We build and look after exhibits for science museums, and we make our own figures. A museum of magnetism wants a seated humanoid that tells visitors about magnets while it moves its body, arms, hands, face and eyes. Its working frame is the attraction, so it has no skin and the limbs must look like limbs. It sits on a seat shaped as a red horseshoe magnet. The voice must come from the figure.

It stands indoors on a low stage. The show cabinet in the next room supplies compressed air, electricity, audio and serial commands. When someone presses stop, or the power fails, the body and arms must not drop; the head and hands may relax. Our technicians must reach everything that needs setting without taking the figure off its seat.

We have a general workshop for machining, sheet metal, welding, woodwork, printing and painting. Outside suppliers do castings, mouldings, springs, plating, electronics and special pneumatic or electric drives.

| Need | Target or limit |
|---|---|
| Volume | 2 a year |
| Driven motions | 20: waist 2, neck 3, eyes, eyelids, jaw, and 6 in each arm and hand |
| Least travel | bow 12° forward; waist turn 20°, head turn 35° each way; arm raise 70° |
| Speech | jaw opens and shuts 3 times a second |
| Payload | 0.1 kg a hand |
| Crown above stage | 1,650 mm at most |
| Floor area | 1,200 × 800 mm at most |
| Stage | 100 mm above a concrete slab |
| Total mass | 60 kg at most |
| Air | 0.5 MPa, by 8 mm tube |
| Electricity | 24 V DC, 60 W |
| Visitors | behind a rail 2 m from the seat's middle |
| Duty | 20 shows of 5 minutes a day, 300 days a year |

## Design

## What the arms ask of everything below them

The outstretched arm sets most of the loads. I allow 0.9 kg for the upper arm, 0.6 for the forearm, 0.2 for the hand and 0.1 for the payload. Held straight out, that is (0.9 × 0.15 + 0.6 × 0.40 + 0.3 × 0.60) × 9.81 = 5.4 N m at the shoulder.

The waist is worst at full bow with both arms forward: 10.8 N m from the arms and about 7 from the leaning body, so 18 N m. These weights are estimates until the first figure is on the scales.

## Muscles, and where to hide their valves

| Choice | Taken | Rejected, and why |
|---|---|---|
| Drive | Air cylinders and vane actuators | Electric gearmotors: ten joints of waist and arms would each need a brake or a self-locking gear to hold without power; air can be shut in from the floor |
| Valves | In a well under the floor | In the chest: 5.4 kg of manifolds, with 40 valves 55 mm high, would fill a frame 104 mm wide inside |
| Seat | Steel frame in a light shell | A load-bearing sheet-steel magnet needs walls rolled to R90 and R174, and almost 2 m of weld to dress along its visible front edges |
| Fingers | One cylinder a hand | One a finger adds 8 drives and 16 valves, so 18 W more with their sensors |

The stage is 100 mm deep. A valve on its rail is 81 mm high and the well has 90.8 mm inside, so they fit below a 10 mm panel.

## A waist that leaves the hips alone

Hips, knees and ankles are bolted solid, which ties the pelvis to the floor as well as to the seat. The hips are fixed to two waist uprights. The waist therefore bows first, at 864 mm above the stage, and turns above that. Turning first would carry the uprights, and the hips with them.

The bow cylinder has a 32 mm bore and a lever of at least 96 mm. A 25 mm bore would push 0.8 × 245 N × 0.096 m = 19 N m, which barely covers the 18 needed. The 32 mm bore pushes 31.

## Torque, axis by axis

"Available" is the weaker pulling stroke on the shortest lever, less 20% for friction. The vane actuators give 4 N m less the same 20%.

| Axis | Drive | Needed, N m | Available, N m |
|---|---|---|---|
| Waist bow | 32 bore | 18, by pushing | 31 pushing, 27 pulling |
| Waist turn | 25 bore, 40 mm crank | 2.9 (arms and head: 11.3 × sin 15°) | 5.8 |
| Shoulder raise | 32 bore, 44 mm crank | 5.4 | 8.4 |
| Shoulder spread | 32 bore, 30 mm crank | 5.4 | 7.5 |
| Arm twist | vane | 1.5 | 3.2 |
| Elbow | 20 bore, 30 mm crank | 1.5 | 2.3 |
| Wrist | 16 bore, 14 mm crank | 0.25 | 0.8 |
| Neck turn | vane | under 1.1 | 3.2 |
| Neck nod | 16 bore, 46 mm crank | 1.1 | 2.7 |
| Neck tilt | 20 bore, 20 mm crank | 0.3 | 2.1 |

Eyes, lids and jaw move little mass; each has a 10 mm bore cylinder.

**Bow bearings.** The cylinder's pull of 346 N and 125 N of body weight put 236 N on each side. The 10 mm stub stands 8 mm from its boss to the bearing's middle: 236 × 8 / 98 mm³ = 19 MPa.

**Shoulder bearings.** The two 6804 bearings are 17 mm apart. A stalled raise cylinder puts about 770 N on the inner one, and the arm about 370 more. That is under half of the usual static rating of about 2.4 kN.

**Shoulder shaft.** It is 20 mm outside and 11 inside, because the spread cylinder's rod runs through it. The arm puts about 9 MPa into the plain tube. Under the yoke the bore is opened to 12 for the rod's bush. The keyseat there leaves 1.5 mm of wall, so the key is a low one and the yoke is also clamped. Even a tube of 15 by 12 mm there would see only about 85 MPa with the raise stalled, against a yield of at least 190.

## Hands that can be blocked

One 20 mm bore cylinder draws five tendons by 18 mm. Each tendon has its own pull spring, so a blocked finger stops no other. A finger's spring then takes the whole stroke at 10 + 1.25 × 18 = 33 N. Torsion springs straighten the joints, which have stops at 0 and 60°.

## Making two a year

No tooling pays back at two figures, so profiles are laser-cut, solids machined and free shapes printed.

| Pieces | Material | Process and what it asks |
|---|---|---|
| Poles, hoop, plates of the seat | Mild steel S235 | Sawn, bent or laser-cut, then welded; ledges for the fillets |
| Magnet shells; lid | PA12; aluminium 5052-H32 | Printed open at the back; laser-cut, with slots that take up weld distortion |
| Floor well | Steel DC01 | Laser-cut and folded, corners open |
| Floor panel, heel plates | Smoked acrylic | Laser-cut; the panel's counterbores are routed |
| Uprights, leg, chest, neck and head plates | Aluminium 6061-T6 | Laser-cut; bearing seats reamed afterwards |
| Turn and twist housings, spacers | Aluminium 6061-T6 | Turned |
| Pelvis, shoulder housings and yokes, palms | Aluminium 6061-T6 | Milled, with pocket corners that a cutter can reach |
| Arm plates, bridge, finger segments, twist spindles | Aluminium 7075-T6 | Laser-cut, or turned and milled |
| Shafts, cross bars, cylinders' pivot posts | Stainless steel 303 | Turned |
| Shoes, tendon yokes, rod eyes | Brass C360 | Milled or turned |
| Die blocks | Acetal | Milled |
| Eyeballs; lids and teeth | Resin; PA12 | Printed |

The main bought parts are the 17 cylinders, three vane actuators, valves, check blocks, bearings, pins, springs and connectors. The cylinders are built to order with short bodies: the elbow's has 42 mm of stroke in 107 mm between its pins.

## Stopping without falling

The stop button or a power failure cuts the valves' supply and vents the rails. Ten pilot-operated check blocks then shut both lines of the waist, shoulders, twists and elbows. Until they shut, the unpowered valves vent those lines too. That sag must be worked out before release; if it is a drop, the checks need a pilot valve of their own. Neck, face, wrists and fingers go limp on their throttles.

## Forty tubes that must bend

The 4 mm tubes leave the well in four sleeved trunks of 18 mm. These run under the stage, up the poles, through the magnet and into the pelvis, where a saddle clamps them. Three go on up the back to connectors on the chest. The edges they flex over are rounded, R6 on the pelvis and R3 on the saddle. I estimate 456 mm of trunk over the waist against 437 on the tightest path, to be tried on the first figure. Cords for the loudspeaker in the chest and for four sensors climb the legs.

## Building and servicing

1. Weld, paint and anchor the seat frame; put the magnet's shells and lid on it; fill the well.
2. Bolt on the pelvis, close the waist frame, add the legs.
3. Add the waist turn, chest, shoulders, arms and head, largely as units built on the bench.
4. Take the lid off to run the trunks, close it again, run tubes and tendons, slide in the floor panel.

The panel has two screws and slides out forwards, past the feet, to uncover valves and electronics. Plates on two dowels are reamed together with their seats and marked as pairs, so a spare must be fitted and reamed.

## Check against the brief

| Target | Verdict |
|---|---|
| 2 a year | Met: no piece that we make needs a mould |
| 20 motions | Met: 17 cylinders and 3 vanes |
| Travel | Met axis by axis: bow 15°, waist turn 25°, head turn 40°, raise 80° |
| Speech | To be tested: 20° each way at 150°/s gives 3.75 cycles a second, if the valves keep up; the time to fill and vent the jaw's long tubes is still to be worked out |
| 0.1 kg a hand | Met by the arm's drives, on estimated weights; the fingers' grip is to be tested |
| Crown | Met: about 1,460 mm upright, and under 1,510 with the head thrown back |
| Floor area | Met: 1,050 × 694 mm where it stands; the spread arms reach further, above the floor |
| 100 mm stage | Met: the well stands on the slab |
| Mass | Met on estimate: budget 45 kg, though the pieces point to about 51; to be weighed |
| Air | Met on force, as every figure above is at 0.5 MPa; the flow through one 8 mm tube with many axes moving is to be worked out and tested |
| Voice from the figure | Met: the loudspeaker is in the chest |
| 60 W | Met: allowances of 1.8 A and 0.75 A would make 61 W with every valve fully on, but a drive's two valves oppose each other, so no drive needs both fully on. The controller keeps their two settings to 150% together, and the valves are bought with a current that follows the setting. That is 20 × 1.5 × 0.042 A, and 0.125 A for the dump valve, so 1.4 A, and (1.4 + 0.75) × 24 = 51.6 W |
| Rail at 2 m | Met: the hands stay within 1.0 m of the middle |
| Duty | To be tested: the jaw may make up to 3 × 300 s × 6,000 shows = 5.4 million cycles a year. Seals, tendons and finger springs are the likely limits, and their rated lives must be set against such counts |
| No drop on stop | To be tested: body and arms may sag until the checks lock them, and then creep down as seals leak, so a show ends with the waist straight. A stop in mid-bow lacks that cover: the creep from there must be worked out, and rod locks added if a hand can reach a thigh |
| Service in place | To be tested: panel and magnet lid come off with the figure seated, but reaching every throttle inside the head has to be tried; a needle out of reach needs an opening in the head plate |

Other points stay open. At two corners of the combined ranges a hand can meet a thigh or the forehead, and only the controller prevents it. The cylinders' stroke ends lie up to 5° beyond the working ranges. Fixed stops must keep the hands clear, or the controller's limits must be shown to hold when a sensor or valve fails. The open linkages can pinch, so the rail is part of the safety, but a child can duck under it and technicians work inside it. Safety inside the rail is therefore missed. Before release, entry must trip the stop, far enough out for a stopping time that has still to be measured, and setting inside the rail must need slow motion under a hold-to-run button. Still to be worked out are the kind of trip and its distance, how the button bridges it in the show cabinet's stop line, and how slowly the air drives can move without jerking. The model doesn't yet have this entry trip or the hold-to-run setting.

design.py (build123d, millimetres) builds the pieces and their assembly, and ends with product, the parts list, where each made piece names the folder of its shop programs. Part 1 of 5:

FILE: design.py
"""Exposed-frame talking figure on a horseshoe magnet: 20 air-driven axes, valves under the floor panel."""

import math
from collections import defaultdict, namedtuple
from contextlib import contextmanager

from build123d import *

# x points to the figure's left, y to its back. Outlines are corners (u, v, radius); a negative radius is a chamfer.

# ---------------------------------------------------------------- sizes
PITCH = {3: 0.5, 4: 0.7, 5: 0.8, 6: 1.0, 8: 1.25, 10: 1.5}  # ISO metric coarse
CLEAR = {3: 3.4, 4: 4.5, 5: 5.5, 6: 6.6, 8: 9.0}  # ISO 273 medium
PLAY = 0.2  # end play of an eye on its pin
RUN = 0.05  # running clearance on a diameter
TIGHT = 0.015  # a seat under its bearing: N7
GLUED = 0.03  # a journal or spigot under its bore, for retaining compound
DOWEL_HOLES = {2: 1.99, 4: 3.98}  # reamed under size, to grip an m6 pin
PIN, PIN_L, PIN_SEAT = 4, 10, 6  # the dowels that locate the frame's plates, and how deep they are pressed in
SLIP, PIN_PLAY = 0.02, 0.1  # a hinge pin under its H7 holes, and its end play
FORK_PIN_PLAY = 0.6  # end play over a fork of two rolled plates, whose thickness strays
HINGE_PINS = {4: (6, 0.8, 3.2), 6: (9, 1.5, 4)}  # head, its height, groove of the E-clip
LEAD_IN = 0.3  # chamfer of seats and spigots
PILOT = 2.2  # hole for a 2.9 tapping screw
AIR, EFFICIENCY = 0.5, 0.8  # MPa; what friction leaves of a drive's force

# Floor well, in the front edge of the stage; heights count from the stage's surface
STAGE = 100  # the stage over the slab
PANEL_X, PANEL_FRONT, PANEL_BACK, PANEL_T, PANEL_TOP = 525, -610, -295, 10, 2
TRAY_T, TRAY_R, FLANGE = 1.2, 1.2, 20  # the panel's rim lies on the tray's flanges, and these in a rebate of the stage
WELL_X, WELL_FRONT, WELL_BACK = PANEL_X - FLANGE, PANEL_FRONT + FLANGE, PANEL_BACK - FLANGE
WELL_FLOOR, WELL_TOP = TRAY_T - STAGE, PANEL_TOP - PANEL_T
WELL_Y, WELL_Z = (WELL_FRONT + WELL_BACK) / 2, -50  # middle; height of trunks, inlet and socket
FOOT_X, RIB_T, RIB_SCREW_ZS = 180, 12, (-28, -80)
RIB_XS = (141, FOOT_X + RIB_T)  # a rib under each edge of the panel's notches
RIB_WINDOWS, RIB_CHORDS = [(-572, -470), (-446, -333)], (12, 16)  # for wires and air; what is left under and over them
PANEL_SCREW_Y, PANEL_HOLE, PANEL_SINK = -560, 6, (11, 4)  # M5 on nylon washers, sunk flush, into the inner ribs
FOOT_BOLT_YS, FOOT_PAD = (-392, -474), (-486, -384)  # the feet stand on pads of the ribs
PANEL_GAP, SOLE_GAP = 0.5, 2  # round the pads; under the feet, since cast sheet strays by 1.4
WELL_ANCHORS = [(x, y) for x in (-110, 110) for y in (-570, -333)]  # M8
HEEL_HOLE = (160, -364)  # for the cords that climb the legs
CLIP_AT = (-458, -66)  # cord grips on the foot ribs
VALVE, VALVE_PITCH, RAIL, RAIL_END, RAIL_FOOT = (17.6, 54, 55), 18, (66, 26), 6, (12, 5)  # rail: depth and height; foot: length and height
MANIFOLDS = {"right": (12, -372, -392), "head": (12, 0, -392), "left": (12, 372, -392), "waist": (4, 258, -538)}  # valves, x, y
OUTLET, HOSE_Z = (36, 20), WELL_FLOOR + 18  # a manifold's multi-tube outlet: width and depth; height of its supply ports
CHECK, CHECK_BOLT_ZS = (16, 18, 36), (10, 21)  # the check valves of one drive, flanged to the back of a rail
CHECK_XS = {12: (-46, -28, 28, 46), 4: (-28, 28)}  # their places on a manifold of so many valves
CHECKED = ("right", "left", "waist")  # raise, spread, twist and elbow of each arm; bow and turn
TRUNK_XS, TRUNK_D, TRUNK_BEND = (238, 210), 18, 58  # the two tube trunks in each pole
TRUNK_HOLES = {name: x if valves > 4 else 218 for name, (valves, x, _) in MANIFOLDS.items()}  # where they leave the well
BOARD, BOARD_T, BOARD_AT, BOARD_LIFT = (170, 100), 1.6, (0, -526), 8
BOARD_BOLTS = [(x, y) for x in (-80, 0, 80) for y in (-45, 45)]
BOARD_PLUGS = {"control": (77, 0), "right valves": (-54, 40), "head valves": (-20, 40), "left valves": (20, 40), "waist valves": (54, 40), "dump valve": (-78, 18),
               "leg sensors": (-64, -42), "right sensors": (-42, -42), "head sensors": (-17, -42), "left sensors": (17, -42), "speaker": (66, -42)}
DUMP, DUMP_AT, DUMP_BOLTS = (60, 22, 50), (-380, -520), 22.75  # width, height and length of the coil; place; bolts from its middle
SOCKET_Y = DUMP_AT[1]  # air inlet in the right end wall, control socket in the left

# Magnet seat
ARCH_X, ARCH_Z, ARCH_IN, ARCH_OUT = 92, 374, 90, 174  # centres and radii of its corners
ARCH_DEPTH, ARCH_WALL, ARCH_EDGE, ARCH_LID = 108, 3, 5, 2
SEAM_X, SEAM = 168, 1
POLE_X, POLE_H, POLE, POLE_WALL, POLE_PLATE = 224, 187, (80, 100), 3, 8
CAP_LEDGE, SOLE_LEDGE, CAP_LUG = 2.5, 5, 16  # what the fillet welds stand on, at each end of a pole; the cap's lug for the lid's screw
WELD_RELIEF = (1.5, 5)  # inside the foot of each limb, round the cap's weld: depth and height
HOOP, HOOP_WALL, HOOP_Y, HOOP_R, HOOP_TOP = 40, 2, -22, 132, 537
PAD_T, PAD_FRONT = 12, -46
BACK = ARCH_DEPTH / 2 - ARCH_LID  # the face that the lid lies on
LID_SCREWS = {"limb": [(192, 215), (256, 215), (243, 440)], "crown": [(140, 462), (60, 474)]}
GROMMET_HOLE, GROMMET_BORE, GROMMET_LIP = 22, 19, 1.5  # where trunks and cords pass a wall
TRUNK_Y, PASSAGE = 22, (84, 44)  # tube passage in cap, pad and pelvis

# Pelvis and waist; heights count from the pelvis' underside
PELVIS_Z, PELVIS, PELVIS_FLOOR, PELVIS_WALL = HOOP_TOP + PAD_T, (132, 112, 58), 14, 10
SEAT_BOLTS = [(x, y) for x in (-48, 48) for y in (-35, 38.5)]  # M8
UPRIGHT_T = 8
UPRIGHT = [(-54, 0, 3), (52, 0, 3), (50, 255, 60), (22, 340, 22), (-18, 340, 18), (-14, 250, 80), (-54, 145, 30), (-60, 112, 12), (-112, 106, 12), (-112, 78, 12), (-54, 52, 20)]
PELVIS_BOLTS = [(-28, 24), (28, 24), (0, 46)]
PELVIS_DOWELS = [(-42, 8), (42, 8)]
SADDLE_Z, SADDLE_T, SADDLE_LEG, SADDLE_SQUEEZE = 45, 12, 9, 0.5  # it clamps the trunks to the pelvis' back wall
SADDLE_WAY = (2 * TRUNK_D, 8)  # between its legs: half the width, and the corners
PELVIS_LIP, SADDLE_LIP = 6, 3  # radii of the two edges between which the trunks flex
WAIST_CONNECTOR_X, JUNCTION_X, JUNCTION = 30, -42, (40, 16, 36)  # on the back and front of the tie
TIE_Y, TIE_Z, TIE, TIE_PITCH = 24, 210, (8, 62), 22  # plate between the uprights: place, section, its screws
LOW_BAR, BOW_Z = (-98, 91), 315
BAR_D, BAR_EYE = 12, 14

# Bowing link; from the bow axis
CHEEK_X, CHEEK_T, BOW_BAR = 49.5, 10, (-103, -11)
DECK_Z, DECK_T, DECK_FRONT, DECK_BACK = 30, 8, -122, 40
CHEEK = [(-114, DECK_Z, 2), (-114, -18, 12), (-88, -46, 15), (28, -52, 14), (36, DECK_Z, 2)]
DECK_BOLT_YS, DECK_DOWEL_YS = (-102, -40, 22), (-90, 10)
CHEEK_BOSS, BOW_STUB = (24, 5), 10  # the boss is bored for the shoulder of the bow axis' stub
TURN_HOUSING, TURN_PILOT, TURN_BOLTS = (64, 26), (44, 3), 27  # diameter and height; bolt radius
TURN_FLANGE, CHEST_BOLTS, CRANK_BOLTS, CRANK_DOWEL = (72, 8), 30, 7, (7.5, 9)  # the dowel's radius and depth in the spindle
TURN_CRANK, TURN_PHASE, TURN_ANCHOR, TURN_Z, TURN_CRANK_T = 40, -37, (-35, -114), 13, 8
CHEST_Z = DECK_Z + DECK_T + TURN_HOUSING[1] + 1 + TURN_FLANGE[1]

# Chest; from the underside of its floor
CHEST_X, CHEST_T, CHEST_FRONT, CHEST_BACK = 52, 8, -68, 76
SHOULDER_Z, BRIDGE_Z, BRIDGE_T = 195, 226, 6
CHEST = [(CHEST_FRONT, -2, 3), (58, -2, 8), (CHEST_BACK, 60, 20), (CHEST_BACK, BRIDGE_Z), (44, BRIDGE_Z), (44, 151, 43), (-14, 151, 4), (CHEST_FRONT, 64, 20)]
CHEST_WINDOW = [(-8, 50, 10), (50, 50, 10), (50, 122, 10), (-8, 122, 10)]
FLOOR_BOLT_YS, BRIDGE_BOLT_YS = (-58, -6, 44), (52, 68)
FLOOR_DOWEL_YS, BRIDGE_DOWEL_Y = (-47, 32), 60
CHEST_BARS = [(-58, 58), (-32, 110)]
BACK_T, BACK_Z, CONNECTOR_XS = 4, 92, (-48, 0, 48)  # the back plate and its three connectors
BACK_PLATE = [(70, -18, 5), (98, 19, 5), (98, 35, 5), (62, 57, 5), (50, 57, 2), (50, 19, 8)]  # half of it, from the connectors' middle
BACK_BOLT_ZS, BACK_CLIP = (24, 50), (88, 27)  # its screws, and the screw of the clip on each arm's tubes
BRIDGE_CLIP = (92, 50)  # the screw of the clip on each spread cylinder's tubes
SPEAKER, SPEAKER_Y, SPEAKER_BOLTS = (48, 26, 40), -52, 16
BRACKET_H, BRACKET_W, BRACKET_BOLT_ZS = 46, 18, (14, 32)
GUIDE, GUIDE_AT, GUIDE_WAY = (26, 20, 48), (82, -53), 10
GUIDE_MOUTH = 1.5  # radius of its lower mouth, where the tubes flex

# Shoulder; x from the body's middle, z from the raise axis, but the raise anchor's from the underside of the chest's floor
RAISE_X, RAISE_CRANK, RAISE_PHASE, RAISE_ANCHOR = 115, 44, 45, (-35, 13)
CRANK_X, CRANK_T, SHAFT_FLANGE, SPREAD_BOLTS = 102, 8, (56, 8), 34  # the face of a 32 bore compact cylinder: 45 square, four M5 through on 34
HOUSING_X, HOUSING, HOUSING_BOLTS = 127, (24, 46, 55), [(-6, -17), (6, -17), (-6, 17), (6, 17)]
HOUSING_DOWELS = [(0, -10), (0, 10)]
SHAFT_D, SHAFT_BORE, SHAFT_PILOT, SHAFT_END = 20, 11, 18, 172
KEY, KEYSEAT, KEYWAY = (6, 4, 14), 2.5, 1.6  # DIN 6885-3, the low form for a hollow shaft
ROD_BUSH, ROD_BUSH_X = (10, 12, 15), 148  # it guides the spread cylinder's rod in the shaft's end
YOKE_X, YOKE_HUB, TONGUE = 153, 16, 32
SLIT, PINCH_Z, LUG_Z = 3.2, -14.5, -20.5  # the yoke's clamp
SPREAD_AT, SPREAD_CRANK, SPREAD_PHASE = (197, 28), 30, 60
DIE_BLOCK, CHEEK_DOWELS = 10, 7.5  # the block that slides in the spread shoe
CHEEK_CLIP, ARM_CLIP_Z = (30, 50), 127  # tube clips: on the rear cheek, with its slant, and on the inner arm plate

# Twist unit of arms and neck; from the actuator's rear face
BARREL_D, VANE_L, TWIST_L, TWIST_BOLTS, VANE_PILOTS = 46, 58, 36, 18, (14, 26)
VANE_TORQUE = 4  # N m
VANE_BORE, VANE_CORE, VANE_CAP = 29, 9, 7  # the chamber, the rotor's core and the end walls
VANE_SHAFT, VANE_HUB, VANE_KEY, SPINDLE_BORE = 8, (VANE_L + 4, VANE_L + 22), (3, 5.4), 11.5  # keyway: width, reach from the axis
HEAD_STEP, HEAD_END, HEAD_PIN, HEAD_SCREWS = 103, 121, 113, 9.5
FORK_GAP, FORK_T = 34, 4
BARREL_AT, ARM_BASE_T, UPPER_ARM = 54, 12, 296  # along the arm from the spread pivot
ELBOW_CRANK, ELBOW_PHASE = 30, 10

# Forearm; from the elbow
FOREARM, WRIST_ROLL, CAGE_X, CAGE_T, CAGE_R = 220, 135, 18, 3, 26
BASE_Z, BASE_T, RING_Z, RING_T, CUFF_Z, CUFF_D = 28, 8, 108, 6, 160, 44
CAGE_SCREWS, RING_SCREWS, CUFF_SCREW_Z, ELBOW_SCREWS = 7, 11, 168, 9
CUFF_BAND = (50, 12)  # the collar at its foot: diameter and height
WRIST_CRANK, WRIST_ROD_Y, TENDON_Y, PALM_TONGUE, CUFF_EAR = 14, -13, 10, 26.4, 4
WRIST_GRIP, WRIST_STEP = 24, -9.5  # the palm's crank is stepped in, so that its pin's head and clip pass the cuff
YOKE_D, YOKE_H, YOKE_CUP, YOKE_HOLE, YOKE_HOLE_Z = 10, 11, (8, 5), 1.6, 9  # tendon yoke: a cup, in whose rim the five pull springs hang
PULL_SPRING, PULL_LEAN = (5, 2.8), 8  # outside diameter, height of a loop; they lean toward the wrist
PULL_COILS = {"Finger": (0.8, 45), "Thumb": (0.7, 30)}  # wire and turns: the spring of a blocked digit takes the whole stroke

# Hand; from the wrist, y to the palm's side
PALM_T = 16
SOCKETS = [(-15.6, 37.5, -19), (-5.2, 40, -4), (5.2, 40, 4), (15.6, 37.5, 19)]  # x, z, fan angle
THUMB_SOCKET, THUMB_ROLL = (19, 21, 60), 40
SPIGOT_D, SPIGOT_L, SOCKET_DEPTH = 6, 9, 13
SPIGOT_FLAT, SPIGOT_LAND, SPIGOT_SCREW = 2.5, 1.5, 4.5  # the flat that clocks a digit: from the axis, from the shoulder; its set screw, from the socket's mouth
SOFT_SCREW, SOFT_TIP = (3, 4), (1.6, 0.8)  # that screw's thread and length; its nylon tip, which gives at 140 N, before the spigot's wall
FINGER_D, FINGER_TUBE, THUMB_TUBE, PHALANGES = 12, 38, 23, (37, 29, 25)
KNUCKLE, GUIDE_Z, CURL = 5.5, 7, 60  # a segment's end beyond its pin; the tendon's guides each side of the pin; a joint's travel from stop to stop
FORK_SLOT, SPRING_SLOT = 8.4, 5.2
SPRING_COIL, SPRING_WIRE, SPRING_TURNS, SPRING_LEG, PRELOAD = 5.65, 0.75, 5, 6, 30  # the preload holds a level finger straight against its weight
SPRING_BED, STOP_Z = -(SPRING_COIL + SPRING_WIRE) / 2, 1  # what the spring's legs lie on; the stop of a straight joint, beyond its pin
HEEL_Z, LEDGE_Z = -3.3, -4.7  # the back of a tongue's tail is stepped off, and its nose lands on the fork's ledge
NOSE_Y = (SPRING_BED + KNUCKLE * math.sin(math.radians(CURL))) / math.cos(math.radians(CURL))
FINGER_PIN, TENDON_D, TENDON_OFFSET, TENDON_ROOT = 4, 0.8, 3.7, -0.4  # the tendon's place at the joints, and where it enters a spigot
TENDON_DRAW = 18  # three joints take 16.7, and the pull spring the rest
LINER, WRIST_LINER, WRIST_LINER_ZS = (3, 1), (6, 3), (-1, 3, 9)  # nylon tube: outside and bore; its mouth, and the start and end of its seat
ANCHOR_Z = 10  # the screw that clamps the tendon in the tip

# Neck and head; from the centre of the neck's cross
GIMBAL_Z = 305  # over the neck actuator's rear face
NECK_PLATE = [(-15, HEAD_STEP), (15, HEAD_STEP), (20, 190, 100), (34, 245, 30), (11, GIMBAL_Z + 11, 11), (-11, GIMBAL_Z + 11, 10), (-11, 280, 20), (-26, 240, 30), (-18, 190, 100)]
NECK_SPACER = (18, 240)
NECK_CLIP, FACE_WAY_Z = (17, 226), 101  # the lines to the face: the screw of their clip on the left neck plate, and their grommets in the bulkheads
CROSS_T, CROSS_FRONT, CROSS_BACK, HORN_X, TILT_Y = 16, -24, 17, 13, -44
NOD_CRANK, TILT_CRANK, TILT_ANCHOR = 46, 20, (4, 80)
HEAD_X, HEAD_T, BULKHEAD_T, BULKHEAD_ZS = 29, 3, 6, (58, 112)
HEAD_PLATE = [(-122, 20, 8), (-6, 22, 12), (30, 52, 20), (32, 110, 40), (44, 160, 30), (18, 192, 40), (-55, 210, 80), (-132, 208, 10), (-126, 140, 60), (-126, 62, 3), (-148, 58, 5), (-148, 34, 5)]
HEAD_WINDOW = [(-96, 94, 6), (-60, 94, 6), (-60, 156, 12), (-96, 156, 12)]
HEAD_SPACERS, EAR_L = [(18, 165), (-24, 153), (-77, 52)], 36
EYE_X, EYE_Y, EYE_Z, EYE_D = 33, -146, 104, 30
EYE_DECK_Z, EYE_DECK_T, EYE_DECK_SCREWS = 78, 6, (-118, -84)
EYE_LEVER_T, EYE_LEVER_GAP, EYE_CRANK, TIE_CRANK, TIE_ROD_T, EYE_ANCHOR_Y = 8, 2, 16, 13, 5, -80
LID_IN, LID_OUT, LID_CRANK, LID_PHASE, LID_POST_X = 15.7, 17.3, 18, -22.5, 57
BROW_PIN, BROW_Y, BROW_T, FACE_RAM_X = (-124, 200), -101, 10, 11
JAW_AT, JAW_DROP, JAW_CRANK, JAW_T, JAW_X = (-78, 30), 12, 42, 8, 27.1
TEETH_Y, TEETH_R, BITE_Z, GUM_SCREW, CHIN_SCREW = -142, 25, 30, (-140, 46), (10, -82)

# Legs; from the knee, in the leg's plane
HIP_X, SPLAY, KNEE = 150, 4, (-425, 478)
LEG_T, SHIN_GAP = 5, 20
THIGH_GAP = SHIN_GAP + 2 * LEG_T
HIP_Z, HIP_BOLT_YS, HIP_H = 194, (383, 407), 30
THIGH = [(0, 0, 29), (285, 138, 34), (392, 204, 37), (250, 138, 34)]  # circles that the outline wraps
THIGH_SPACERS = [(106, 34), (112, 79), (255, 158), (296, 124)]
SHIN = [(-38, -32, 20), (-27, -210, 200), (-22, -430, 6), (18, -430, 6), (19, -210, 200), (30, -20, 30), (14, 26, 14), (2, 62, 9), (-24, 62, 9), (-36, 20, 20)]
SHIN_SPACERS = [(14, -88), (-19, -150), (8, -212), (-12, -380)]
KNEE_BAR, KNEE_BOLTS, KNEE_CAP, KNEE_CAP_AT, KNEE_CAP_SINK = (-11, 51), [(-12, -6), (12, 6)], (54, 27), (-39, -11), (10.5, 8)
ANKLE_BOLTS = [(-10, -418), (8, -404)]
FOOT_Z = PANEL_TOP + SOLE_GAP
SOLE_Z = FOOT_Z - KNEE[1]
TOE_Y, INSTEP_SLOPE, INSTEP_BEND, INSTEP_T, INSTEP_R = -156, 19, 22, 3, 3
INSTEP, INSTEP_TOP, INSTEP_SCREWS = (48, 94), (29, 50), (32, 65)  # width and length of its two flats
SOLE_BOLTS, SOLE_H = [(10, 7), (-79, 11)], 14

# Pose, and each axis' range from its straight position
ArmPose = namedtuple("ArmPose", "lift spread twist elbow wrist curl")
POSE = {"left": ArmPose(26, 33, 25, 113, -15, 17), "right": ArmPose(39, 35, -8, 113, -26, 7)}
RANGE = ArmPose((0, 80), (SPREAD_PHASE - 30, SPREAD_PHASE + 30), (-35, 35), (30, 115), (-30, 30), (0, CURL))

# Air cylinders: short-bodied ones with a magnet in the piston, built to order; outside and piston only
# size: barrel; back: rear pivot to barrel; closed: pin to pin, rod in
Ram = namedtuple("Ram", "bore stroke size square back length closed rod rear_pin pin finish grams")
RAMS = {
    "Bow": Ram(32, 40, 45, True, 22, 126, 185, 12, 12, 12, "black paint", 560),
    "Turn": Ram(25, 36, 30, False, 10, 64, 94, 10, 6, 6, "black paint", 130),
    "Raise": Ram(32, 58, 45, True, 22, 91, 150, 12, 8, 8, "black paint", 400),
    "Elbow": Ram(20, 42, 24, False, 13, 74, 107, 8, 6, 6, "stainless steel", 90),
    "Nod": Ram(16, 34, 20, False, 13, 90, 180.5, 6, 6, 4, "black paint", 65),
    "Tilt": Ram(20, 12, 24, False, 8, 44, 75.5, 6, 4, 4, "stainless steel", 55),
    "Eye": Ram(10, 15, 14, False, 7, 37, 58.5, 4, 4, 4, "stainless steel", 20),
    "Lid": Ram(10, 15, 14, False, 7, 44, 88.5, 4, 4, 4, "stainless steel", 23),
    "Jaw": Ram(10, 15, 14, False, 7, 44, 178.7, 4, 4, 4, "stainless steel", 23),
}
# Cylinders held by their front face; closed: front face to the rod's shoulder, rod in
Pusher = namedtuple("Pusher", "bore stroke size square length closed rod thread finish grams")
PUSHERS = {
    "Spread": Pusher(32, 30, 45, True, 63, 62, 10, 5, "black paint", 270),
    "Wrist": Pusher(16, 16, 20, False, 56, 91, 6, 3, "stainless steel", 45),
    "Finger": Pusher(20, 20, 24, False, 56, 18, 6, 4, "stainless steel", 65),
}
CAP, NOSE, BOLT_SINK = 10, (10, 12), (9, 8)  # a cylinder's end caps; thread and length of a nose; counterbores of a square one
SENSOR, SENSOR_ENDS, SENSOR_BAND = (6, 4), 10, (8, 0.5)  # stroke sensor: width and height; its length beyond the stroke; its band
SENSOR_SEATS = {"Bow": (90, 1), "Turn": (180, 1), "Raise": (-90, -1), "Elbow": (-40, -1), "Nod": (45, 0), "Tilt": (-90, 1), "Eye": (-60, -1), "Lid": (60, 1), "Jaw": (-60, 1),
                "Spread": (90, 0), "Wrist": (45, -1), "Finger": (40, -1)}  # its angle from the ports, and the end at which its lead leaves (0: its back)
VANE_SENSOR_ZS, VANE_SENSOR = (34, 54), (96, 2.5)  # it follows a magnet in the vane through the whole swing: its arc and thickness
VANE_MIDDLE = 90  # at mid-swing, key and vane point at the sensor
EYES = {4: (6, 4.5, 13, 3), 6: (10, 7, 18, 5), 8: (10, 8.5, 24, 6), 12: (BAR_EYE, 11, 26, 8)}  # pin: width, radius, length, thread
POSTS = {"Pivot": (10, 10, 6, 0.025, 6, 4), "Turn": (12, 12, 8, 0.03, 8, 6)}  # diameter, length, spigot, its interference, its length, pin
SHOES = {"Spread": (8, 18, 24, 18, DIE_BLOCK, 8), "Wrist": (6, 10, 13, 13, 4, 3.5)}  # thickness, head along and across, reach, slot width, slot travel
SHOULDER_SCREWS = {4: (3, 7, 7, 3), 5: (4, 8, 9, 4), 6: (5, 9.5, 10, 4.5), 8: (6, 11, 13, 5.5), 10: (8, 13, 16, 7)}  # thread, its length, head, its height
BEARINGS = {"6802": (15, 24, 5), "6804": (20, 32, 7), "6805": (25, 37, 7)}
FLANGED = {"F686": (6, 13, 5, 15, 1), "F688": (8, 16, 5, 18, 1), "F6900": (10, 22, 6, 25, 1.5)}  # bore, outside, width, flange, its thickness
BUSHES = {4: (5.5, 4, 9.5, 0.75), 5: (7, 5, 11, 1), 10: (12, 7, 14, 1)}  # bore: outside, length, flange, its thickness
CIRCLIPS = {12: (11.5, 1, 1.8, 3.3), 15: (14.3, 1, 2.2, 3.6), 20: (19, 1.2, 2.6, 4)}  # DIN 471: groove, thickness, width, lug
WASHER = (12, 6.4, 1.6)  # ISO 7089, M6
INSERT = (4, 6)  # heat-set, M3: diameter and length
ELBOWS = {"Barb elbow": (5, 7), "Throttle elbow": (5, 10)}  # barb over the seat; its reach
THROTTLED = ("Eye", "Lid", "Jaw", "Tilt", "Nod", "Wrist", "Finger")  # these sweep less air than their tubes hold, and have a needle in each port
CONNECTOR, CONNECTOR_BOLTS, GLAND = (44, 36, 30), 10, (25, 10)  # the gland grips the trunk
COLLET, COLLET_PITCH, SOCKET_PITCH = (8, 2), 10, 14  # push-in ports for 4 mm tube: diameter and height; M5 sensor sockets, in two staggered rows
PLUG = (6.5, 12, 9)  # angled M5 plug, IEC 61076-2-105: diameter, reach from the socket, tail
E_CLIPS = {3.2: (7, 0.6, 1), 4: (9, 0.7, 1.2)}  # DIN 6799, by groove: outside, thickness, the pin's collar behind it
GROMMET_SQUEEZE = 0.4  # a bulkhead's grommet is moulded over size, so that its hole squeezes it onto the lines
GROMMET_SEATS = [(6.5, -30), (6.5, 30), (2, 0)]  # in each third of a bulkhead's grommet, for two tubes and a wire: radius, angle
CLIPS = {6: (10, 1.2, 11, 16, 4), 12: (10, 1.2, 14, 19, 4), 16: (12, 1.4, 16, 22, 5)}  # P-clips, by bore: width, band, screw's place, end, screw

X, Y, Z = Vector(1, 0, 0), Vector(0, 1, 0), Vector(0, 0, 1)
UP, DOWN = (Align.CENTER, Align.CENTER, Align.MIN), (Align.CENTER, Align.CENTER, Align.MAX)
BOTH = (-1, 1)


# ---------------------------------------------------------------- features
def polar(radius, angle):
    return radius * math.cos(math.radians(angle)), radius * math.sin(math.radians(angle))


def circle_of(radius, count, z, start=45):
    """Points on a bolt circle."""
    return [(*polar(radius, start + 360 * k / count), z) for k in range(count)]


def facing(point, way, across=None):
    """A place at point whose z points along way, and whose x along across."""
    return Plane(origin=point, x_dir=across, z_dir=way).location


def spot(frame, *point):
    return (frame * Pos(*point)).position


def aim(frame, way):
    return spot(frame, way) - frame.position


def outline(corners):
    with BuildSketch() as sketch:
        Polygon(*[c[:2] for c in corners], align=None)
        for u, v, size in (c for c in corners if len(c) > 2):
            corner = sketch.vertices().sort_by_distance((u, v, 0))[0]
            fillet(corner, size) if size > 0 else chamfer(corner, -size)
    return sketch.sketch


def belt(circles):
    """The outline that a belt makes round circles (u, v, radius), anticlockwise; it runs inside a negative radius."""
    spans = []
    for (u0, v0, r0), (u1, v1, r1) in zip(circles, circles[1:] + circles[:1]):
        angle = math.atan2(v1 - v0, u1 - u0) - math.acos((r0 - r1) / math.hypot(u1 - u0, v1 - v0))
        out = Vector(math.cos(angle), math.sin(angle))
        spans.append((Vector(u0, v0) + out * r0, Vector(u1, v1) + out * r1))
    with BuildSketch() as sketch:
        with BuildLine():
            for (start, end), (after, _) in zip(spans, spans[1:] + spans[:1]):
                Line(start, end)
                if (after - end).length > 1e-6:
                    TangentArc(end, after, tangent=end - start)
        make_face()
    return sketch.sketch


def oblong(u0, u1, v0, v1, radius=0):
    return outline([(u, v, radius) if radius else (u, v) for u, v in ((u0, v0), (u1, v0), (u1, v1), (u0, v1))])


def mirrored(half):
    """A whole outline from its right half."""
    return half + [(-c[0], *c[1:]) for c in reversed(half)]


def slab(sketch, axis, start, end, mode=Mode.ADD):
    """Extrudes a sketch along an axis: (y, z) along X, (x, z) along Y, (x, y) along Z."""
    plane = Plane.YZ if axis == X else Plane.XZ if axis == Y else Plane.XY
    extrude(Pos(axis * start) * (plane * sketch), amount=end - start, dir=axis, mode=mode)


def spin(corners, mode=Mode.ADD):
    """Revolves corners (radius, z) about Z."""
    revolve(Plane.XZ * outline(corners), Axis.Z, mode=mode)


def peg(d, height, way, *points):
    with Locations(*[facing(p, way) for p in points]):
        Cylinder(d / 2, height, align=UP)


def drill(d, depth, way, *points):
    """Holes into the face that looks along way."""
    with Locations(*[facing(p, way) for p in points]):
        Cylinder(d / 2, depth, align=DOWN, mode=Mode.SUBTRACT)


def ream(d, depth, way, *points):
    """Holes that fit (H7), with a lead-in."""
    drill(d, depth, way, *points)
    with Locations(*[facing(p, way) for p in points]):
        Cone(d / 2, d / 2 + LEAD_IN, LEAD_IN, align=DOWN, mode=Mode.SUBTRACT)


def tap(m, depth, way, *points):
    """Blind threads; the tap drill goes 2.5 pitches deeper."""
    drill(m, depth, way, *points)
    drill(m - PITCH[m], depth + 2.5 * PITCH[m], way, *points)


def pin_seats(way, *points):
    """Blind holes that grip the locating dowels."""
    ream(DOWEL_HOLES[PIN], PIN_SEAT + 1, way, *points)


def side_plate(sketch, thickness, holes, seats=()):
    """A plate across X; holes: {diameter: [(y, z), ...]}; seats: (diameter, y, z), with a lead-in on both faces."""
    slab(sketch, X, -thickness / 2, thickness / 2)
    for d, points in holes.items():
        drill(d, thickness, X, *[(thickness / 2, y, z) for y, z in points])
    for d, y, z in seats:
        for s in BOTH:
            ream(d, thickness, s * X, (s * thickness / 2, y, z))


def sleeve(d, bore, length, edge=LEAD_IN):
    with BuildPart() as part:
        spin([(bore / 2, 0), (d / 2, 0, -edge), (d / 2, length, -edge), (bore / 2, length)])
    return part.part


def pillar(d, m, length):
    """A round spacer, tapped from both ends."""
    with BuildPart() as part:
        spin([(0, 0), (d / 2, 0, -0.5), (d / 2, length, -0.5), (0, length)])
        if length <= 4 * m:
            drill(m, length, Z, (0, 0, length))
        else:
            depth = 2 * m + 1
            for way, z in ((-Z, 0), (Z, length)):
                tap(m, depth, way, (0, 0, z))
    return part.part


# ---------------------------------------------------------------- floor well
def rail_half(valves):
    return valves * VALVE_PITCH / 2 + RAIL_END


def tray_holes():
    """Holes in the tray's floor: the studs of the manifolds and of the dump valve, and the board's standoffs."""
    manifolds = [(x + s * (rail_half(valves) + RAIL_FOOT[0] / 2), y - s * RAIL[0] / 3) for valves, x, y in MANIFOLDS.values() for s in BOTH]
    dump = [(DUMP_AT[0], DUMP_AT[1] + s * DUMP_BOLTS) for s in BOTH]
    board = [(BOARD_AT[0] + x, BOARD_AT[1] + y) for x, y in BOARD_BOLTS]
    return manifolds, dump, board


def rib_screws(y):
    return [(s * x, y, z) for s in BOTH for x, zs in ((FOOT_X, RIB_SCREW_ZS), *[(x, [WELL_Z]) for x in RIB_XS]) for z in zs]


def make_well_tray():
    outer, half_y, under = TRAY_R + TRAY_T, (WELL_BACK - WELL_FRONT) / 2, WELL_TOP - TRAY_T
    hat = lambda half: outline(mirrored([(half, -STAGE, outer), (half, under, TRAY_R), (half + FLANGE, under), (half + FLANGE, WELL_TOP),
                                         (half - TRAY_T, WELL_TOP, outer), (half - TRAY_T, WELL_FLOOR, TRAY_R)]))
    with BuildPart() as part:
        slab(Pos(WELL_Y, 0) * hat(half_y), X, outer - WELL_X, WELL_X - outer)
        slab(hat(WELL_X), Y, WELL_FRONT + outer, WELL_BACK - outer)
        for way, y in ((-Y, WELL_FRONT), (Y, WELL_BACK)):
            drill(CLEAR[5], TRAY_T, way, *rib_screws(y))
        drill(GROMMET_HOLE, TRAY_T, Y, *[(x, WELL_BACK, WELL_Z) for x in TRUNK_HOLES.values()])
        for s in BOTH:
            drill(16.2, TRAY_T, s * X, (s * WELL_X, SOCKET_Y, WELL_Z))  # M16 socket and bulkhead union
        for d, group in zip((4, 4, 4.2, CLEAR[8]), (*tray_holes(), WELL_ANCHORS)):
            drill(d, TRAY_T, Z, *[(x, y, WELL_FLOOR) for x, y in group])
    return part.part


def rib(screw_zs, pad=()):
    front, back = WELL_FRONT + TRAY_T, WELL_BACK - TRAY_T
    side_plate(outline([(front, WELL_FLOOR, -3), (back, WELL_FLOOR, -3), (back, WELL_TOP), *pad, (front, WELL_TOP)]), RIB_T, {})
    for window in RIB_WINDOWS:
        slab(oblong(*window, WELL_FLOOR + RIB_CHORDS[0], WELL_TOP - RIB_CHORDS[1], 8), X, -RIB_T, RIB_T, Mode.SUBTRACT)
    for way, y in ((-Y, front), (Y, back)):
        tap(5, 11, way, *[(0, y, z) for z in screw_zs])


def make_well_rib():
    with BuildPart() as part:
        rib([WELL_Z])
        tap(5, 12, Z, (0, PANEL_SCREW_Y, WELL_TOP))
    return part.part


def make_foot_rib():
    front, back = FOOT_PAD
    with BuildPart() as part:
        rib(RIB_SCREW_ZS, [(back, WELL_TOP), (back, FOOT_Z), (front, FOOT_Z), (front, WELL_TOP)])
        tap(6, 14, Z, *[(0, y, FOOT_Z) for y in FOOT_BOLT_YS])
        drill(4, RIB_T, X, (RIB_T / 2, CLIP_AT[0], CLIP_AT[1] + CLIPS[6][2]))  # M4
    return part.part


def panel_screws():
    return [(s * RIB_XS[0], PANEL_SCREW_Y, PANEL_TOP) for s in BOTH]


def make_floor_panel():
    inner, outer, heel = FOOT_X - RIB_T / 2 - PANEL_GAP, FOOT_X + RIB_T / 2 + PANEL_GAP, RIB_XS[0] - PANEL_GAP
    end, step_y = FOOT_PAD[0] - 4, FOOT_PAD[1] - 2
    notch = [(outer, PANEL_BACK, -2), (outer, end, 4), (inner, end, 4), (inner, step_y, -2), (heel, step_y, 2), (heel, PANEL_BACK, -2)]  # round pad and heel plate
    with BuildPart() as part:
        slab(outline(mirrored([(PANEL_X, PANEL_FRONT, 3), (PANEL_X, PANEL_BACK, 3), *notch])), Z, WELL_TOP, PANEL_TOP)
        drill(PANEL_HOLE, PANEL_T, Z, *panel_screws())
        drill(*PANEL_SINK, Z, *panel_screws())
    return part.part


def make_heel_plate():
    with BuildPart() as part:
        slab(oblong(RIB_XS[0], FOOT_X + RIB_T / 2, FOOT_PAD[1] + PANEL_GAP, PANEL_BACK, 2), Z, -PANEL_T / 2, PANEL_T / 2)
        drill(GROMMET_HOLE, PANEL_T, Z, (*HEEL_HOLE, PANEL_T / 2))
    return part.part


def make_driver_board():
    with BuildPart() as part:
        Box(*BOARD, BOARD_T, align=UP)
        with Locations(*BOARD_BOLTS):
            Hole(1.6)
    return part.part


# ---------------------------------------------------------------- magnet seat
def make_pole():
    length = STAGE + POLE_H - POLE_PLATE  # it goes through the stage to the slab
    w, d = POLE[0] / 2, POLE[1] / 2
    with BuildPart() as part:
        slab(oblong(-w, w, -d, d, 2 * POLE_WALL), Z, 0, length)
        slab(oblong(POLE_WALL - w, w - POLE_WALL, POLE_WALL - d, d - POLE_WALL, POLE_WALL), Z, 0, length, Mode.SUBTRACT)
        drill(GROMMET_HOLE, POLE_WALL, -Y, *[(x - POLE_X, -d, STAGE + WELL_Z - POLE_PLATE) for x in TRUNK_XS])
    return part.part


def make_pole_sole():
    w, d = POLE[0] / 2, POLE[1] / 2
    with BuildPart() as part:
        slab(oblong(-w - SOLE_LEDGE, w + SOLE_LEDGE, -d - SOLE_LEDGE, d + 34, 6), Z, 0, POLE_PLATE)
        slab(oblong(12 - w, w - 12, 12 - d, d - 12, 10), Z, 0, POLE_PLATE, Mode.SUBTRACT)  # vent of the pole
        drill(11, POLE_PLATE, Z, *[(s * 22, d + 18, POLE_PLATE) for s in BOTH])  # M10 floor anchors
    return part.part


def make_pole_cap():
    w, d, corner = POLE[0] / 2 - CAP_LEDGE, POLE[1] / 2 - CAP_LEDGE, 2 * POLE_WALL - CAP_LEDGE
    with BuildPart() as part:
        slab(outline(mirrored([(w, -d, corner), (w, d, corner), (CAP_LUG / 2, d, 2), (CAP_LUG / 2, BACK, 1)])), Z, 0, POLE_PLATE)
        slab(oblong(-28, 28, TRUNK_Y - 14, TRUNK_Y + 14, 10), Z, 0, POLE_PLATE, Mode.SUBTRACT)
        drill(10, POLE_PLATE, Z, (0, HOOP_Y, POLE_PLATE))  # vent of the hoop
        tap(4, 9, Y, (0, BACK, POLE_PLATE / 2))
    return part.part


def make_seat_hoop():
    foot, top = POLE_H + POLE_PLATE, HOOP_TOP - HOOP / 2
    with BuildPart() as part:
        with BuildLine(Plane.XZ):
            FilletPolyline((-POLE_X, foot), (-POLE_X, top), (POLE_X, top), (POLE_X, foot), radius=HOOP_R)
        with BuildSketch(Plane.XY.offset(foot)):
            with Locations((-POLE_X, 0)):
                RectangleRounded(HOOP, HOOP, 2 * HOOP_WALL)
                RectangleRounded(HOOP - 2 * HOOP_WALL, HOOP - 2 * HOOP_WALL, HOOP_WALL, mode=Mode.SUBTRACT)
        sweep()
    return part.part


def passage():
    return oblong(-PASSAGE[0] / 2, PASSAGE[0] / 2, TRUNK_Y - PASSAGE[1] / 2, TRUNK_Y + PASSAGE[1] / 2, 21)


def make_seat_pad():
    with BuildPart() as part:
        slab(oblong(-PELVIS[0] / 2, PELVIS[0] / 2, PAD_FRONT, BACK, 3), Z, 0, PAD_T)
        slab(passage(), Z, 0, PAD_T, Mode.SUBTRACT)
        drill(8, PAD_T, Z, *[(x, y, PAD_T) for x, y in SEAT_BOLTS])  # M8
        tap(4, 9, Y, *[(s * 54, BACK, PAD_T / 2 - 2) for s in BOTH])
    return part.part


def arch(inset):
    out, inn = ARCH_OUT - inset, ARCH_IN + inset
    return outline([(ARCH_X + inn, POLE_H), (ARCH_X + out, POLE_H), (ARCH_X + out, ARCH_Z + out, out), (-ARCH_X - out, ARCH_Z + out, out),
                    (-ARCH_X - out, POLE_H), (-ARCH_X - inn, POLE_H), (-ARCH_X - inn, ARCH_Z + inn, inn), (ARCH_X + inn, ARCH_Z + inn, inn)])


def magnet_shell(x0, x1, bosses):
    """The length of the magnet's shell from x0 to x1: a channel that is open at the back."""
    front = -ARCH_DEPTH / 2
    with BuildPart() as part:
        slab(arch(0), Y, front, BACK)
        fillet(part.edges().group_by(Axis.Y)[0].filter_by(lambda e: e.center().Z > POLE_H + 1), ARCH_EDGE)
        slab(arch(ARCH_WALL), Y, front + ARCH_WALL + 1, BACK, Mode.SUBTRACT)
        relief, high = WELD_RELIEF
        wall = ARCH_WALL - relief
        slab(oblong(ARCH_X + ARCH_IN + wall, ARCH_X + ARCH_OUT - wall, front + wall + 1, BACK), Z, POLE_H, POLE_H + high, Mode.SUBTRACT)
        peg(16, 16, -Y, *[(x, BACK, z) for x, z in bosses])
        drill(PILOT, 16, Y, *[(x, BACK, z) for x, z in bosses])
        slab(oblong(x0, x1, 0, PELVIS_Z), Y, front, BACK, Mode.INTERSECT)
        slab(oblong(-PELVIS[0] / 2 - 0.5, PELVIS[0] / 2 + 0.5, PAD_FRONT - 0.5, BACK + 1), Z, HOOP_TOP, PELVIS_Z, Mode.SUBTRACT)
    return part.part


def make_magnet_crown():
    return magnet_shell(SEAM / 2 - SEAM_X, SEAM_X - SEAM / 2, [(s * x, z) for s in BOTH for x, z in LID_SCREWS["crown"]])


def make_left_magnet_limb():
    return magnet_shell(SEAM_X + SEAM / 2, ARCH_X + ARCH_OUT + 1, LID_SCREWS["limb"])


def make_right_magnet_limb():
    return mirror(make_left_magnet_limb(), Plane.YZ)


def lid_screws():
    """Screws of the magnet's lid: into the shells, and into the steel frame."""
    shells = [(s * x, BACK + ARCH_LID, z) for s in BOTH for x, z in LID_SCREWS["limb"] + LID_SCREWS["crown"]]
    frame = [(s * x, BACK + ARCH_LID, z) for s in BOTH for x, z in ((POLE_X, POLE_H + POLE_PLATE / 2), (54, HOOP_TOP + PAD_T / 2 - 2))]
    return shells, frame


def make_magnet_lid():
    with BuildPart() as part:
        slab(arch(0), Y, BACK, BACK + ARCH_LID)
        shells, frame = lid_screws()
        drill(CLEAR[3], ARCH_LID, Y, *shells)
        for x, y, z in frame:  # slots, since the frame is welded; the lower ones lie across and the upper ones upright
            with BuildSketch(Plane.XZ.offset(-y)):
                with Locations((x, z)):
                    SlotOverall(CLEAR[4] + 2, CLEAR[4], rotation=90 * (z > HOOP_TOP))
            extrude(amount=ARCH_LID, mode=Mode.SUBTRACT)
    return part.part


# ---------------------------------------------------------------- pelvis and waist
def make_pelvis():
    w, d, h = PELVIS[0] / 2, PELVIS[1] / 2, PELVIS[2]
    with BuildPart() as part:
        slab(oblong(-w, w, -d, d, 2), Z, 0, h)
        slab(oblong(PELVIS_WALL - w, w - PELVIS_WALL, PELVIS_WALL - d, d - PELVIS_WALL, 10), Z, PELVIS_FLOOR, h, Mode.SUBTRACT)
        fillet(part.faces().sort_by(Axis.Z)[-1].inner_wires()[0].edges(), PELVIS_LIP)
        slab(passage(), Z, 0, h, Mode.SUBTRACT)
        drill(CLEAR[8], PELVIS_FLOOR, Z, *[(x, y, PELVIS_FLOOR) for x, y in SEAT_BOLTS])
        for s in BOTH:
            drill(6, PELVIS_WALL, s * X, *[(s * w, y, z) for y, z in PELVIS_BOLTS])  # M6
            pin_seats(s * X, *[(s * w, y, z) for y, z in PELVIS_DOWELS])
        drill(CLEAR[4], PELVIS_WALL, Y, *[(x, d, SADDLE_Z) for x in saddle_screws()])
    return part.part


def saddle_screws():
    return [s * (SADDLE_WAY[0] + SADDLE_LEG / 2) for s in BOTH]


def make_trunk_saddle():
    (inner, corner), deep = SADDLE_WAY, SADDLE_SQUEEZE - TRUNK_D
    with BuildPart() as part:
        slab(outline(mirrored([(inner + SADDLE_LEG, deep - SADDLE_LEG, 8), (inner + SADDLE_LEG, 0), (inner, 0), (inner, deep, corner)])), Z, -SADDLE_T / 2, SADDLE_T / 2)
        fillet(part.edges().group_by(Axis.Z)[-1].filter_by(lambda e: abs(e.center().X) < inner + 1 and e.center().Y > deep - 1), SADDLE_LIP)
        tap(4, 12, Y, *[(x, 0, 0) for x in saddle_screws()])
    return part.part


def hip_point(y, across):
    """A point of the left leg's frame, in the pelvis' frame."""
    return (Pos(HIP_X, 0, KNEE[1] + HIP_Z - PELVIS_Z) * Rot(0, 0, SPLAY) * Pos(across, KNEE[0] + y, 0)).position


def make_upright():
    with BuildPart() as part:
        side_plate(outline(UPRIGHT), UPRIGHT_T, {
            CLEAR[6]: PELVIS_BOLTS + [LOW_BAR] + [(KNEE[0] + y, hip_point(y, 0).Z) for y in HIP_BOLT_YS],
            CLEAR[5]: [(TIE_Y, TIE_Z + k * TIE_PITCH) for k in (-1, 0, 1)]},
            [(FLANGED["F6900"][1] - TIGHT, 0, BOW_Z), (PIN, TIE_Y, TIE_Z + TIE_PITCH / 2), *[(PIN, y, z) for y, z in PELVIS_DOWELS]])
    return part.part


def make_waist_tie():
    w = PELVIS[0] / 2
    with BuildPart() as part:
        slab(oblong(-w, w, -TIE[1] / 2, TIE[1] / 2), Y, -TIE[0] / 2, TIE[0] / 2)
        drill(CLEAR[3], TIE[0], Y, *[(x, TIE[0] / 2, s * CONNECTOR_BOLTS) for x in (WAIST_CONNECTOR_X, JUNCTION_X) for s in BOTH])
        for s in BOTH:
            tap(5, 11, s * X, *[(s * w, 0, k * TIE_PITCH) for k in (-1, 0, 1)])
            pin_seats(s * X, (s * w, 0, TIE_PITCH / 2))
    return part.part


def make_hip_block():
    inner, z = PELVIS[0] / 2 + UPRIGHT_T, hip_point(0, 0).Z
    face = -THIGH_GAP / 2 - LEG_T
    front, back = hip_point(HIP_BOLT_YS[0] - 10, face), hip_point(HIP_BOLT_YS[1] + 10, face)
    with BuildPart() as part:
        slab(outline([(inner, front.Y, 2), (front.X, front.Y, 2), (back.X, back.Y, 2), (inner, back.Y, 2)]), Z, -HIP_H / 2, HIP_H / 2)
        drill(16, HIP_H, Z, ((inner + back.X) / 2, (front.Y + back.Y) / 2, HIP_H / 2))
        tap(6, 14, -X, *[(inner, KNEE[0] + y, 0) for y in HIP_BOLT_YS])
        tap(6, 13, Vector(*polar(1, SPLAY)), *[hip_point(y, face) - Z * z for y in HIP_BOLT_YS])
    return part.part


def cross_bar(half):
    """A bar between two plates, with two circlips round a cylinder's eye."""
    groove, t = CIRCLIPS[BAR_D][0] / 2, CIRCLIPS[BAR_D][1] + 0.1
    r, a = BAR_D / 2, BAR_EYE / 2
    with BuildPart() as part:
        spin([(0, -half), (r, -half, -0.5), (r, -a - t), (groove, -a - t), (groove, -a), (r, -a), (r, a), (groove, a), (groove, a + t), (r, a + t), (r, half, -0.5), (0, half)])
        for s in BOTH:
            tap(6, 14, s * Z, (0, 0, s * half))
    return part.part


def make_low_bar():
    return cross_bar(PELVIS[0] / 2)


def make_bow_bar():
    return cross_bar(CHEEK_X)


def make_left_bow_cheek():
    face = CHEEK_T / 2 + CHEEK_BOSS[1]
    with BuildPart() as part:
        side_plate(outline(CHEEK), CHEEK_T, {SHOULDER_SCREWS[BOW_STUB][0]: [(0, 0)], CLEAR[6]: [BOW_BAR], 12: [(-58, -6)]})  # M8 for the stub
        peg(*CHEEK_BOSS, X, (CHEEK_T / 2, 0, 0))
        ream(BOW_STUB, CHEEK_BOSS[1], X, (face, 0, 0))
        tap(5, 11, Z, *[(0, y, DECK_Z) for y in DECK_BOLT_YS])
        pin_seats(Z, *[(0, y, DECK_Z) for y in DECK_DOWEL_YS])
    return part.part


def make_right_bow_cheek():
    return mirror(make_left_bow_cheek(), Plane.YZ)

def make_bow_deck():
    w = CHEEK_X + CHEEK_T
    with BuildPart() as part:
        slab(oblong(-w, w, DECK_FRONT, DECK_BACK, 5), Z, 0, DECK_T)
        slab(oblong(-14, 40, -104, -52, 10), Z, 0, DECK_T, Mode.SUBTRACT)
        ream(TURN_PILOT[0], DECK_T, Z, (0, 0, DECK_T))
        drill(CLEAR[5], DECK_T, Z, *circle_of(TURN_BOLTS, 4, DECK_T), *[(s * (w - CHEEK_T / 2), y, DECK_T) for s in BOTH for y in DECK_BOLT_YS])
        ream(PIN, DECK_T, -Z, *[(s * (w - CHEEK_T / 2), y, 0) for s in BOTH for y in DECK_DOWEL_YS])
        ream(POSTS["Turn"][2], DECK_T, -Z, (*TURN_ANCHOR, 0))
    return part.part


def make_turn_housing():
    (d, h), (pilot, sink), (_, seat, width) = TURN_HOUSING, TURN_PILOT, BEARINGS["6805"]
    seat -= TIGHT
    with BuildPart() as part:
        spin([(seat / 2, -sink, -0.3), ((pilot - RUN) / 2, -sink, -0.5), ((pilot - RUN) / 2, 0), (d / 2, 0, -0.5), (d / 2, h, -1), (seat / 2, h, -0.3),
              (seat / 2, h - width), (seat / 2 - 1.5, h - width), (seat / 2 - 1.5, width - sink), (seat / 2, width - sink)])
        tap(5, 11, -Z, *circle_of(TURN_BOLTS, 4, 0))
    return part.part


def crank_hub():
    """The height of the turn crank; it is clamped on the spindle's end, just clear of the lower bearing."""
    return DECK_Z + DECK_T - TURN_PILOT[1] - PLAY / 2 - TURN_Z - EYES[6][0] / 2


def make_turn_spindle():
    (d, t), r = TURN_FLANGE, (BEARINGS["6805"][0] - GLUED) / 2
    end, spigot = TURN_Z + EYES[6][0] / 2 + crank_hub() - CHEST_Z, (VANE_PILOTS[0] - RUN) / 2
    with BuildPart() as part:
        spin([(0, end), (r, end, -0.5), (r, -t - 1), (r + 1.8, -t - 1), (r + 1.8, -t), (d / 2, -t, -0.5), (d / 2, 0, -0.5), (spigot, 0), (spigot, 3, -0.5), (0, 3)])
        drill(5, t, Z, *circle_of(CHEST_BOLTS, 4, 0))  # M5
        tap(5, 12, -Z, *circle_of(CRANK_BOLTS, 3, end, TURN_PHASE))
        ream(DOWEL_HOLES[4], CRANK_DOWEL[1] + 1, -Z, (*polar(-CRANK_DOWEL[0], TURN_PHASE), end))
    return part.part


def make_turn_crank():
    top = crank_hub()
    with BuildPart() as part:
        slab(belt([(0, 0, 16), (TURN_CRANK, 0, 8)]), Z, 0, TURN_CRANK_T)
        peg(28.5, top, Z, (0, 0, 0))
        drill(CLEAR[5], top, Z, *circle_of(CRANK_BOLTS, 3, top, 0))
        ream(4, top, Z, (-CRANK_DOWEL[0], 0, top))
        drill(5, TURN_CRANK_T, Z, (TURN_CRANK, 0, TURN_CRANK_T))  # M5
    return part.part


def post(kind):
    """A post that is pressed into a plate, and carries a cylinder's eye on a shoulder screw."""
    d, length, spigot, tight, deep, pin = POSTS[kind]
    r, (m, reach) = (spigot + tight) / 2, SHOULDER_SCREWS[pin][:2]
    with BuildPart() as part:
        spin([(0, -deep), (r, -deep, -LEAD_IN), (r, 0), (d / 2, 0), (d / 2, length, -0.5), (0, length)])
        tap(m, reach + 2, Z, (0, 0, length))
    return part.part


def make_turn_post():
    return post("Turn")


# ---------------------------------------------------------------- legs
def make_thigh_plate():
    with BuildPart() as part:
        side_plate(belt(THIGH), LEG_T, {CLEAR[5]: THIGH_SPACERS, CLEAR[6]: KNEE_BOLTS + [(y, HIP_Z) for y in HIP_BOLT_YS]})
    return part.part


def make_shin_plate():
    with BuildPart() as part:
        side_plate(outline(SHIN), LEG_T, {CLEAR[5]: SHIN_SPACERS + ANKLE_BOLTS + [KNEE_BAR], CLEAR[6]: KNEE_BOLTS})
    return part.part


def make_thigh_spacer():
    return pillar(12, 5, THIGH_GAP)


def make_shin_spacer():
    return pillar(11, 5, SHIN_GAP)


def make_hip_spacer():
    return sleeve(14, CLEAR[6], THIGH_GAP)


def make_knee_block():
    y, z = KNEE_CAP_AT
    with BuildPart() as part:
        side_plate(oblong(y, 22, z - 12, 16, 4), SHIN_GAP, {CLEAR[6]: KNEE_BOLTS})
        tap(6, 13, -Y, (0, y, z))
    return part.part


def make_knee_cap():
    d, h = KNEE_CAP
    with BuildPart() as part:
        spin([(0, 0), (d / 2, 0), (d / 2, h, h - 5), (0, h)])
        drill(CLEAR[6], h, Z, (0, 0, h))
        drill(*KNEE_CAP_SINK, Z, (0, 0, h))
    return part.part


def on_instep(along, above=0):
    """A point (y, z) of the foot, along the instep's underside from the toe."""
    (dy, dz), (ny, nz) = polar(along, INSTEP_SLOPE), polar(above, INSTEP_SLOPE + 90)
    return TOE_Y + dy + ny, dz + nz


def make_foot_plate():
    toe = on_instep(12, -0.5)
    with BuildPart() as part:
        side_plate(outline([(toe[0], 0), (44, 0, 3), (44, 22, 8), (18, 84, 8), (-22, 84, 8), (-26, 62, 10), on_instep(INSTEP[1] + 3, -0.5), toe]), LEG_T,
                   {CLEAR[5]: SOLE_BOLTS + [(y, z - SOLE_Z) for y, z in ANKLE_BOLTS]})
    return part.part


def make_sole():
    toe, top = on_instep(14), on_instep(INSTEP[1] - 10)
    with BuildPart() as part:
        side_plate(outline([(toe[0], 0), (44, 0), (44, SOLE_H, 2), (top[0] + 8, SOLE_H, 6), top, toe]), THIGH_GAP, {})
        for y in FOOT_BOLT_YS:  # slots across
            slab(oblong(-7.5, 7.5, sole_y(y) - 3.3, sole_y(y) + 3.3, 3.29), Z, 0, SOLE_H, Mode.SUBTRACT)
        for s in BOTH:
            tap(5, 9, s * X, *[(s * THIGH_GAP / 2, y, z) for y, z in SOLE_BOLTS])
        tap(5, 7, Vector(0, *polar(1, INSTEP_SLOPE + 90)), *[(0, *on_instep(s)) for s in INSTEP_SCREWS])
    return part.part


def sole_y(y):
    """Where a floor bolt lies along the splayed foot."""
    return y * math.cos(math.radians(SPLAY)) - (FOOT_X - HIP_X) * math.sin(math.radians(SPLAY)) - KNEE[0]


def make_instep():
    (w, l), (narrow, rise) = INSTEP, INSTEP_TOP
    knee, (dy, dz), (ny, nz) = l + 5, polar(rise, INSTEP_BEND), polar(INSTEP_T, INSTEP_BEND + 90)
    mitre = INSTEP_T * math.tan(math.radians(INSTEP_BEND / 2))
    with BuildPart() as part:
        slab(oblong(-w / 2, w / 2, 0, l - 4, 5), Z, 0, INSTEP_T)
        slab(outline([(l - 10, 0), (knee, 0, INSTEP_R + INSTEP_T), (knee + dy, dz), (knee + dy + ny, dz + nz), (knee - mitre, INSTEP_T, INSTEP_R), (l - 10, INSTEP_T)]), X, -narrow / 2, narrow / 2)
        drill(CLEAR[5], INSTEP_T, Z, *[(0, s, INSTEP_T) for s in INSTEP_SCREWS])
    return part.part


# ---------------------------------------------------------------- chest
def make_chest_floor():
    with BuildPart() as part:
        slab(oblong(-CHEST_X, CHEST_X, CHEST_FRONT, 54), Z, 0, CHEST_T)
        ream(VANE_PILOTS[0], CHEST_T, Z, (0, 0, CHEST_T))
        drill(CLEAR[5], CHEST_T, Z, *circle_of(CHEST_BOLTS, 4, CHEST_T))
        drill(CLEAR[4], CHEST_T, -Z, *circle_of(TWIST_BOLTS, 4, 0))
        drill(8, 4.5, -Z, *circle_of(TWIST_BOLTS, 4, 0))
        drill(CLEAR[3], CHEST_T, Z, *[(s * SPEAKER_BOLTS, SPEAKER_Y, CHEST_T) for s in BOTH])
        for s in BOTH:
            tap(5, 10, s * X, *[(s * CHEST_X, y, CHEST_T / 2) for y in FLOOR_BOLT_YS])
            pin_seats(s * X, *[(s * CHEST_X, y, CHEST_T / 2) for y in FLOOR_DOWEL_YS])
    return part.part


def make_chest_plate():
    with BuildPart() as part:
        side_plate(outline(CHEST), CHEST_T, {CLEAR[5]: CHEST_BARS + [(y, CHEST_T / 2) for y in FLOOR_BOLT_YS] + [(RAISE_ANCHOR[0], z) for z in BRACKET_BOLT_ZS]},
                   [(PIN, y, CHEST_T / 2) for y in FLOOR_DOWEL_YS])
        slab(outline(CHEST_WINDOW), X, -CHEST_T, CHEST_T, Mode.SUBTRACT)
        tap(5, 12, Z, *[(0, y, BRIDGE_Z) for y in BRIDGE_BOLT_YS])
        pin_seats(Z, (0, BRIDGE_DOWEL_Y, BRIDGE_Z))
        tap(4, 10, Y, *[(0, CHEST_BACK, BACK_Z + z) for z in BACK_BOLT_ZS])
    return part.part


def make_chest_bar():
    return pillar(12, 5, 2 * CHEST_X)


def make_back_plate():
    with BuildPart() as part:
        slab(outline(mirrored(BACK_PLATE)), Y, 0, BACK_T)
        drill(5, BACK_T, Y, *[(s * BACK_CLIP[0], BACK_T, BACK_CLIP[1]) for s in BOTH])  # M5
        drill(CLEAR[4], BACK_T, Y, *[(s * (CHEST_X + CHEST_T / 2), BACK_T, z) for s in BOTH for z in BACK_BOLT_ZS])
        drill(CLEAR[3], BACK_T, Y, *[(x, BACK_T, s * CONNECTOR_BOLTS) for x in CONNECTOR_XS for s in BOTH])
    return part.part


def make_raise_bracket():
    reach, z = RAISE_X - EYES[8][0] / 2 - CHEST_X - CHEST_T, RAISE_ANCHOR[1]
    with BuildPart() as part:
        slab(outline([(0, 1), (reach, 1, 2), (reach, z + 10, 2), (0, BRACKET_H, 2)]), Y, -BRACKET_W / 2, BRACKET_W / 2)
        tap(5, 11, -X, *[(0, 0, h) for h in BRACKET_BOLT_ZS])
        tap(6, 13, X, (reach, 0, z))
    return part.part


def guide_points(z):
    """The tube guide's two screws, and its way."""
    return [(s * 8, 5, z) for s in BOTH], [(0, -3, z)]
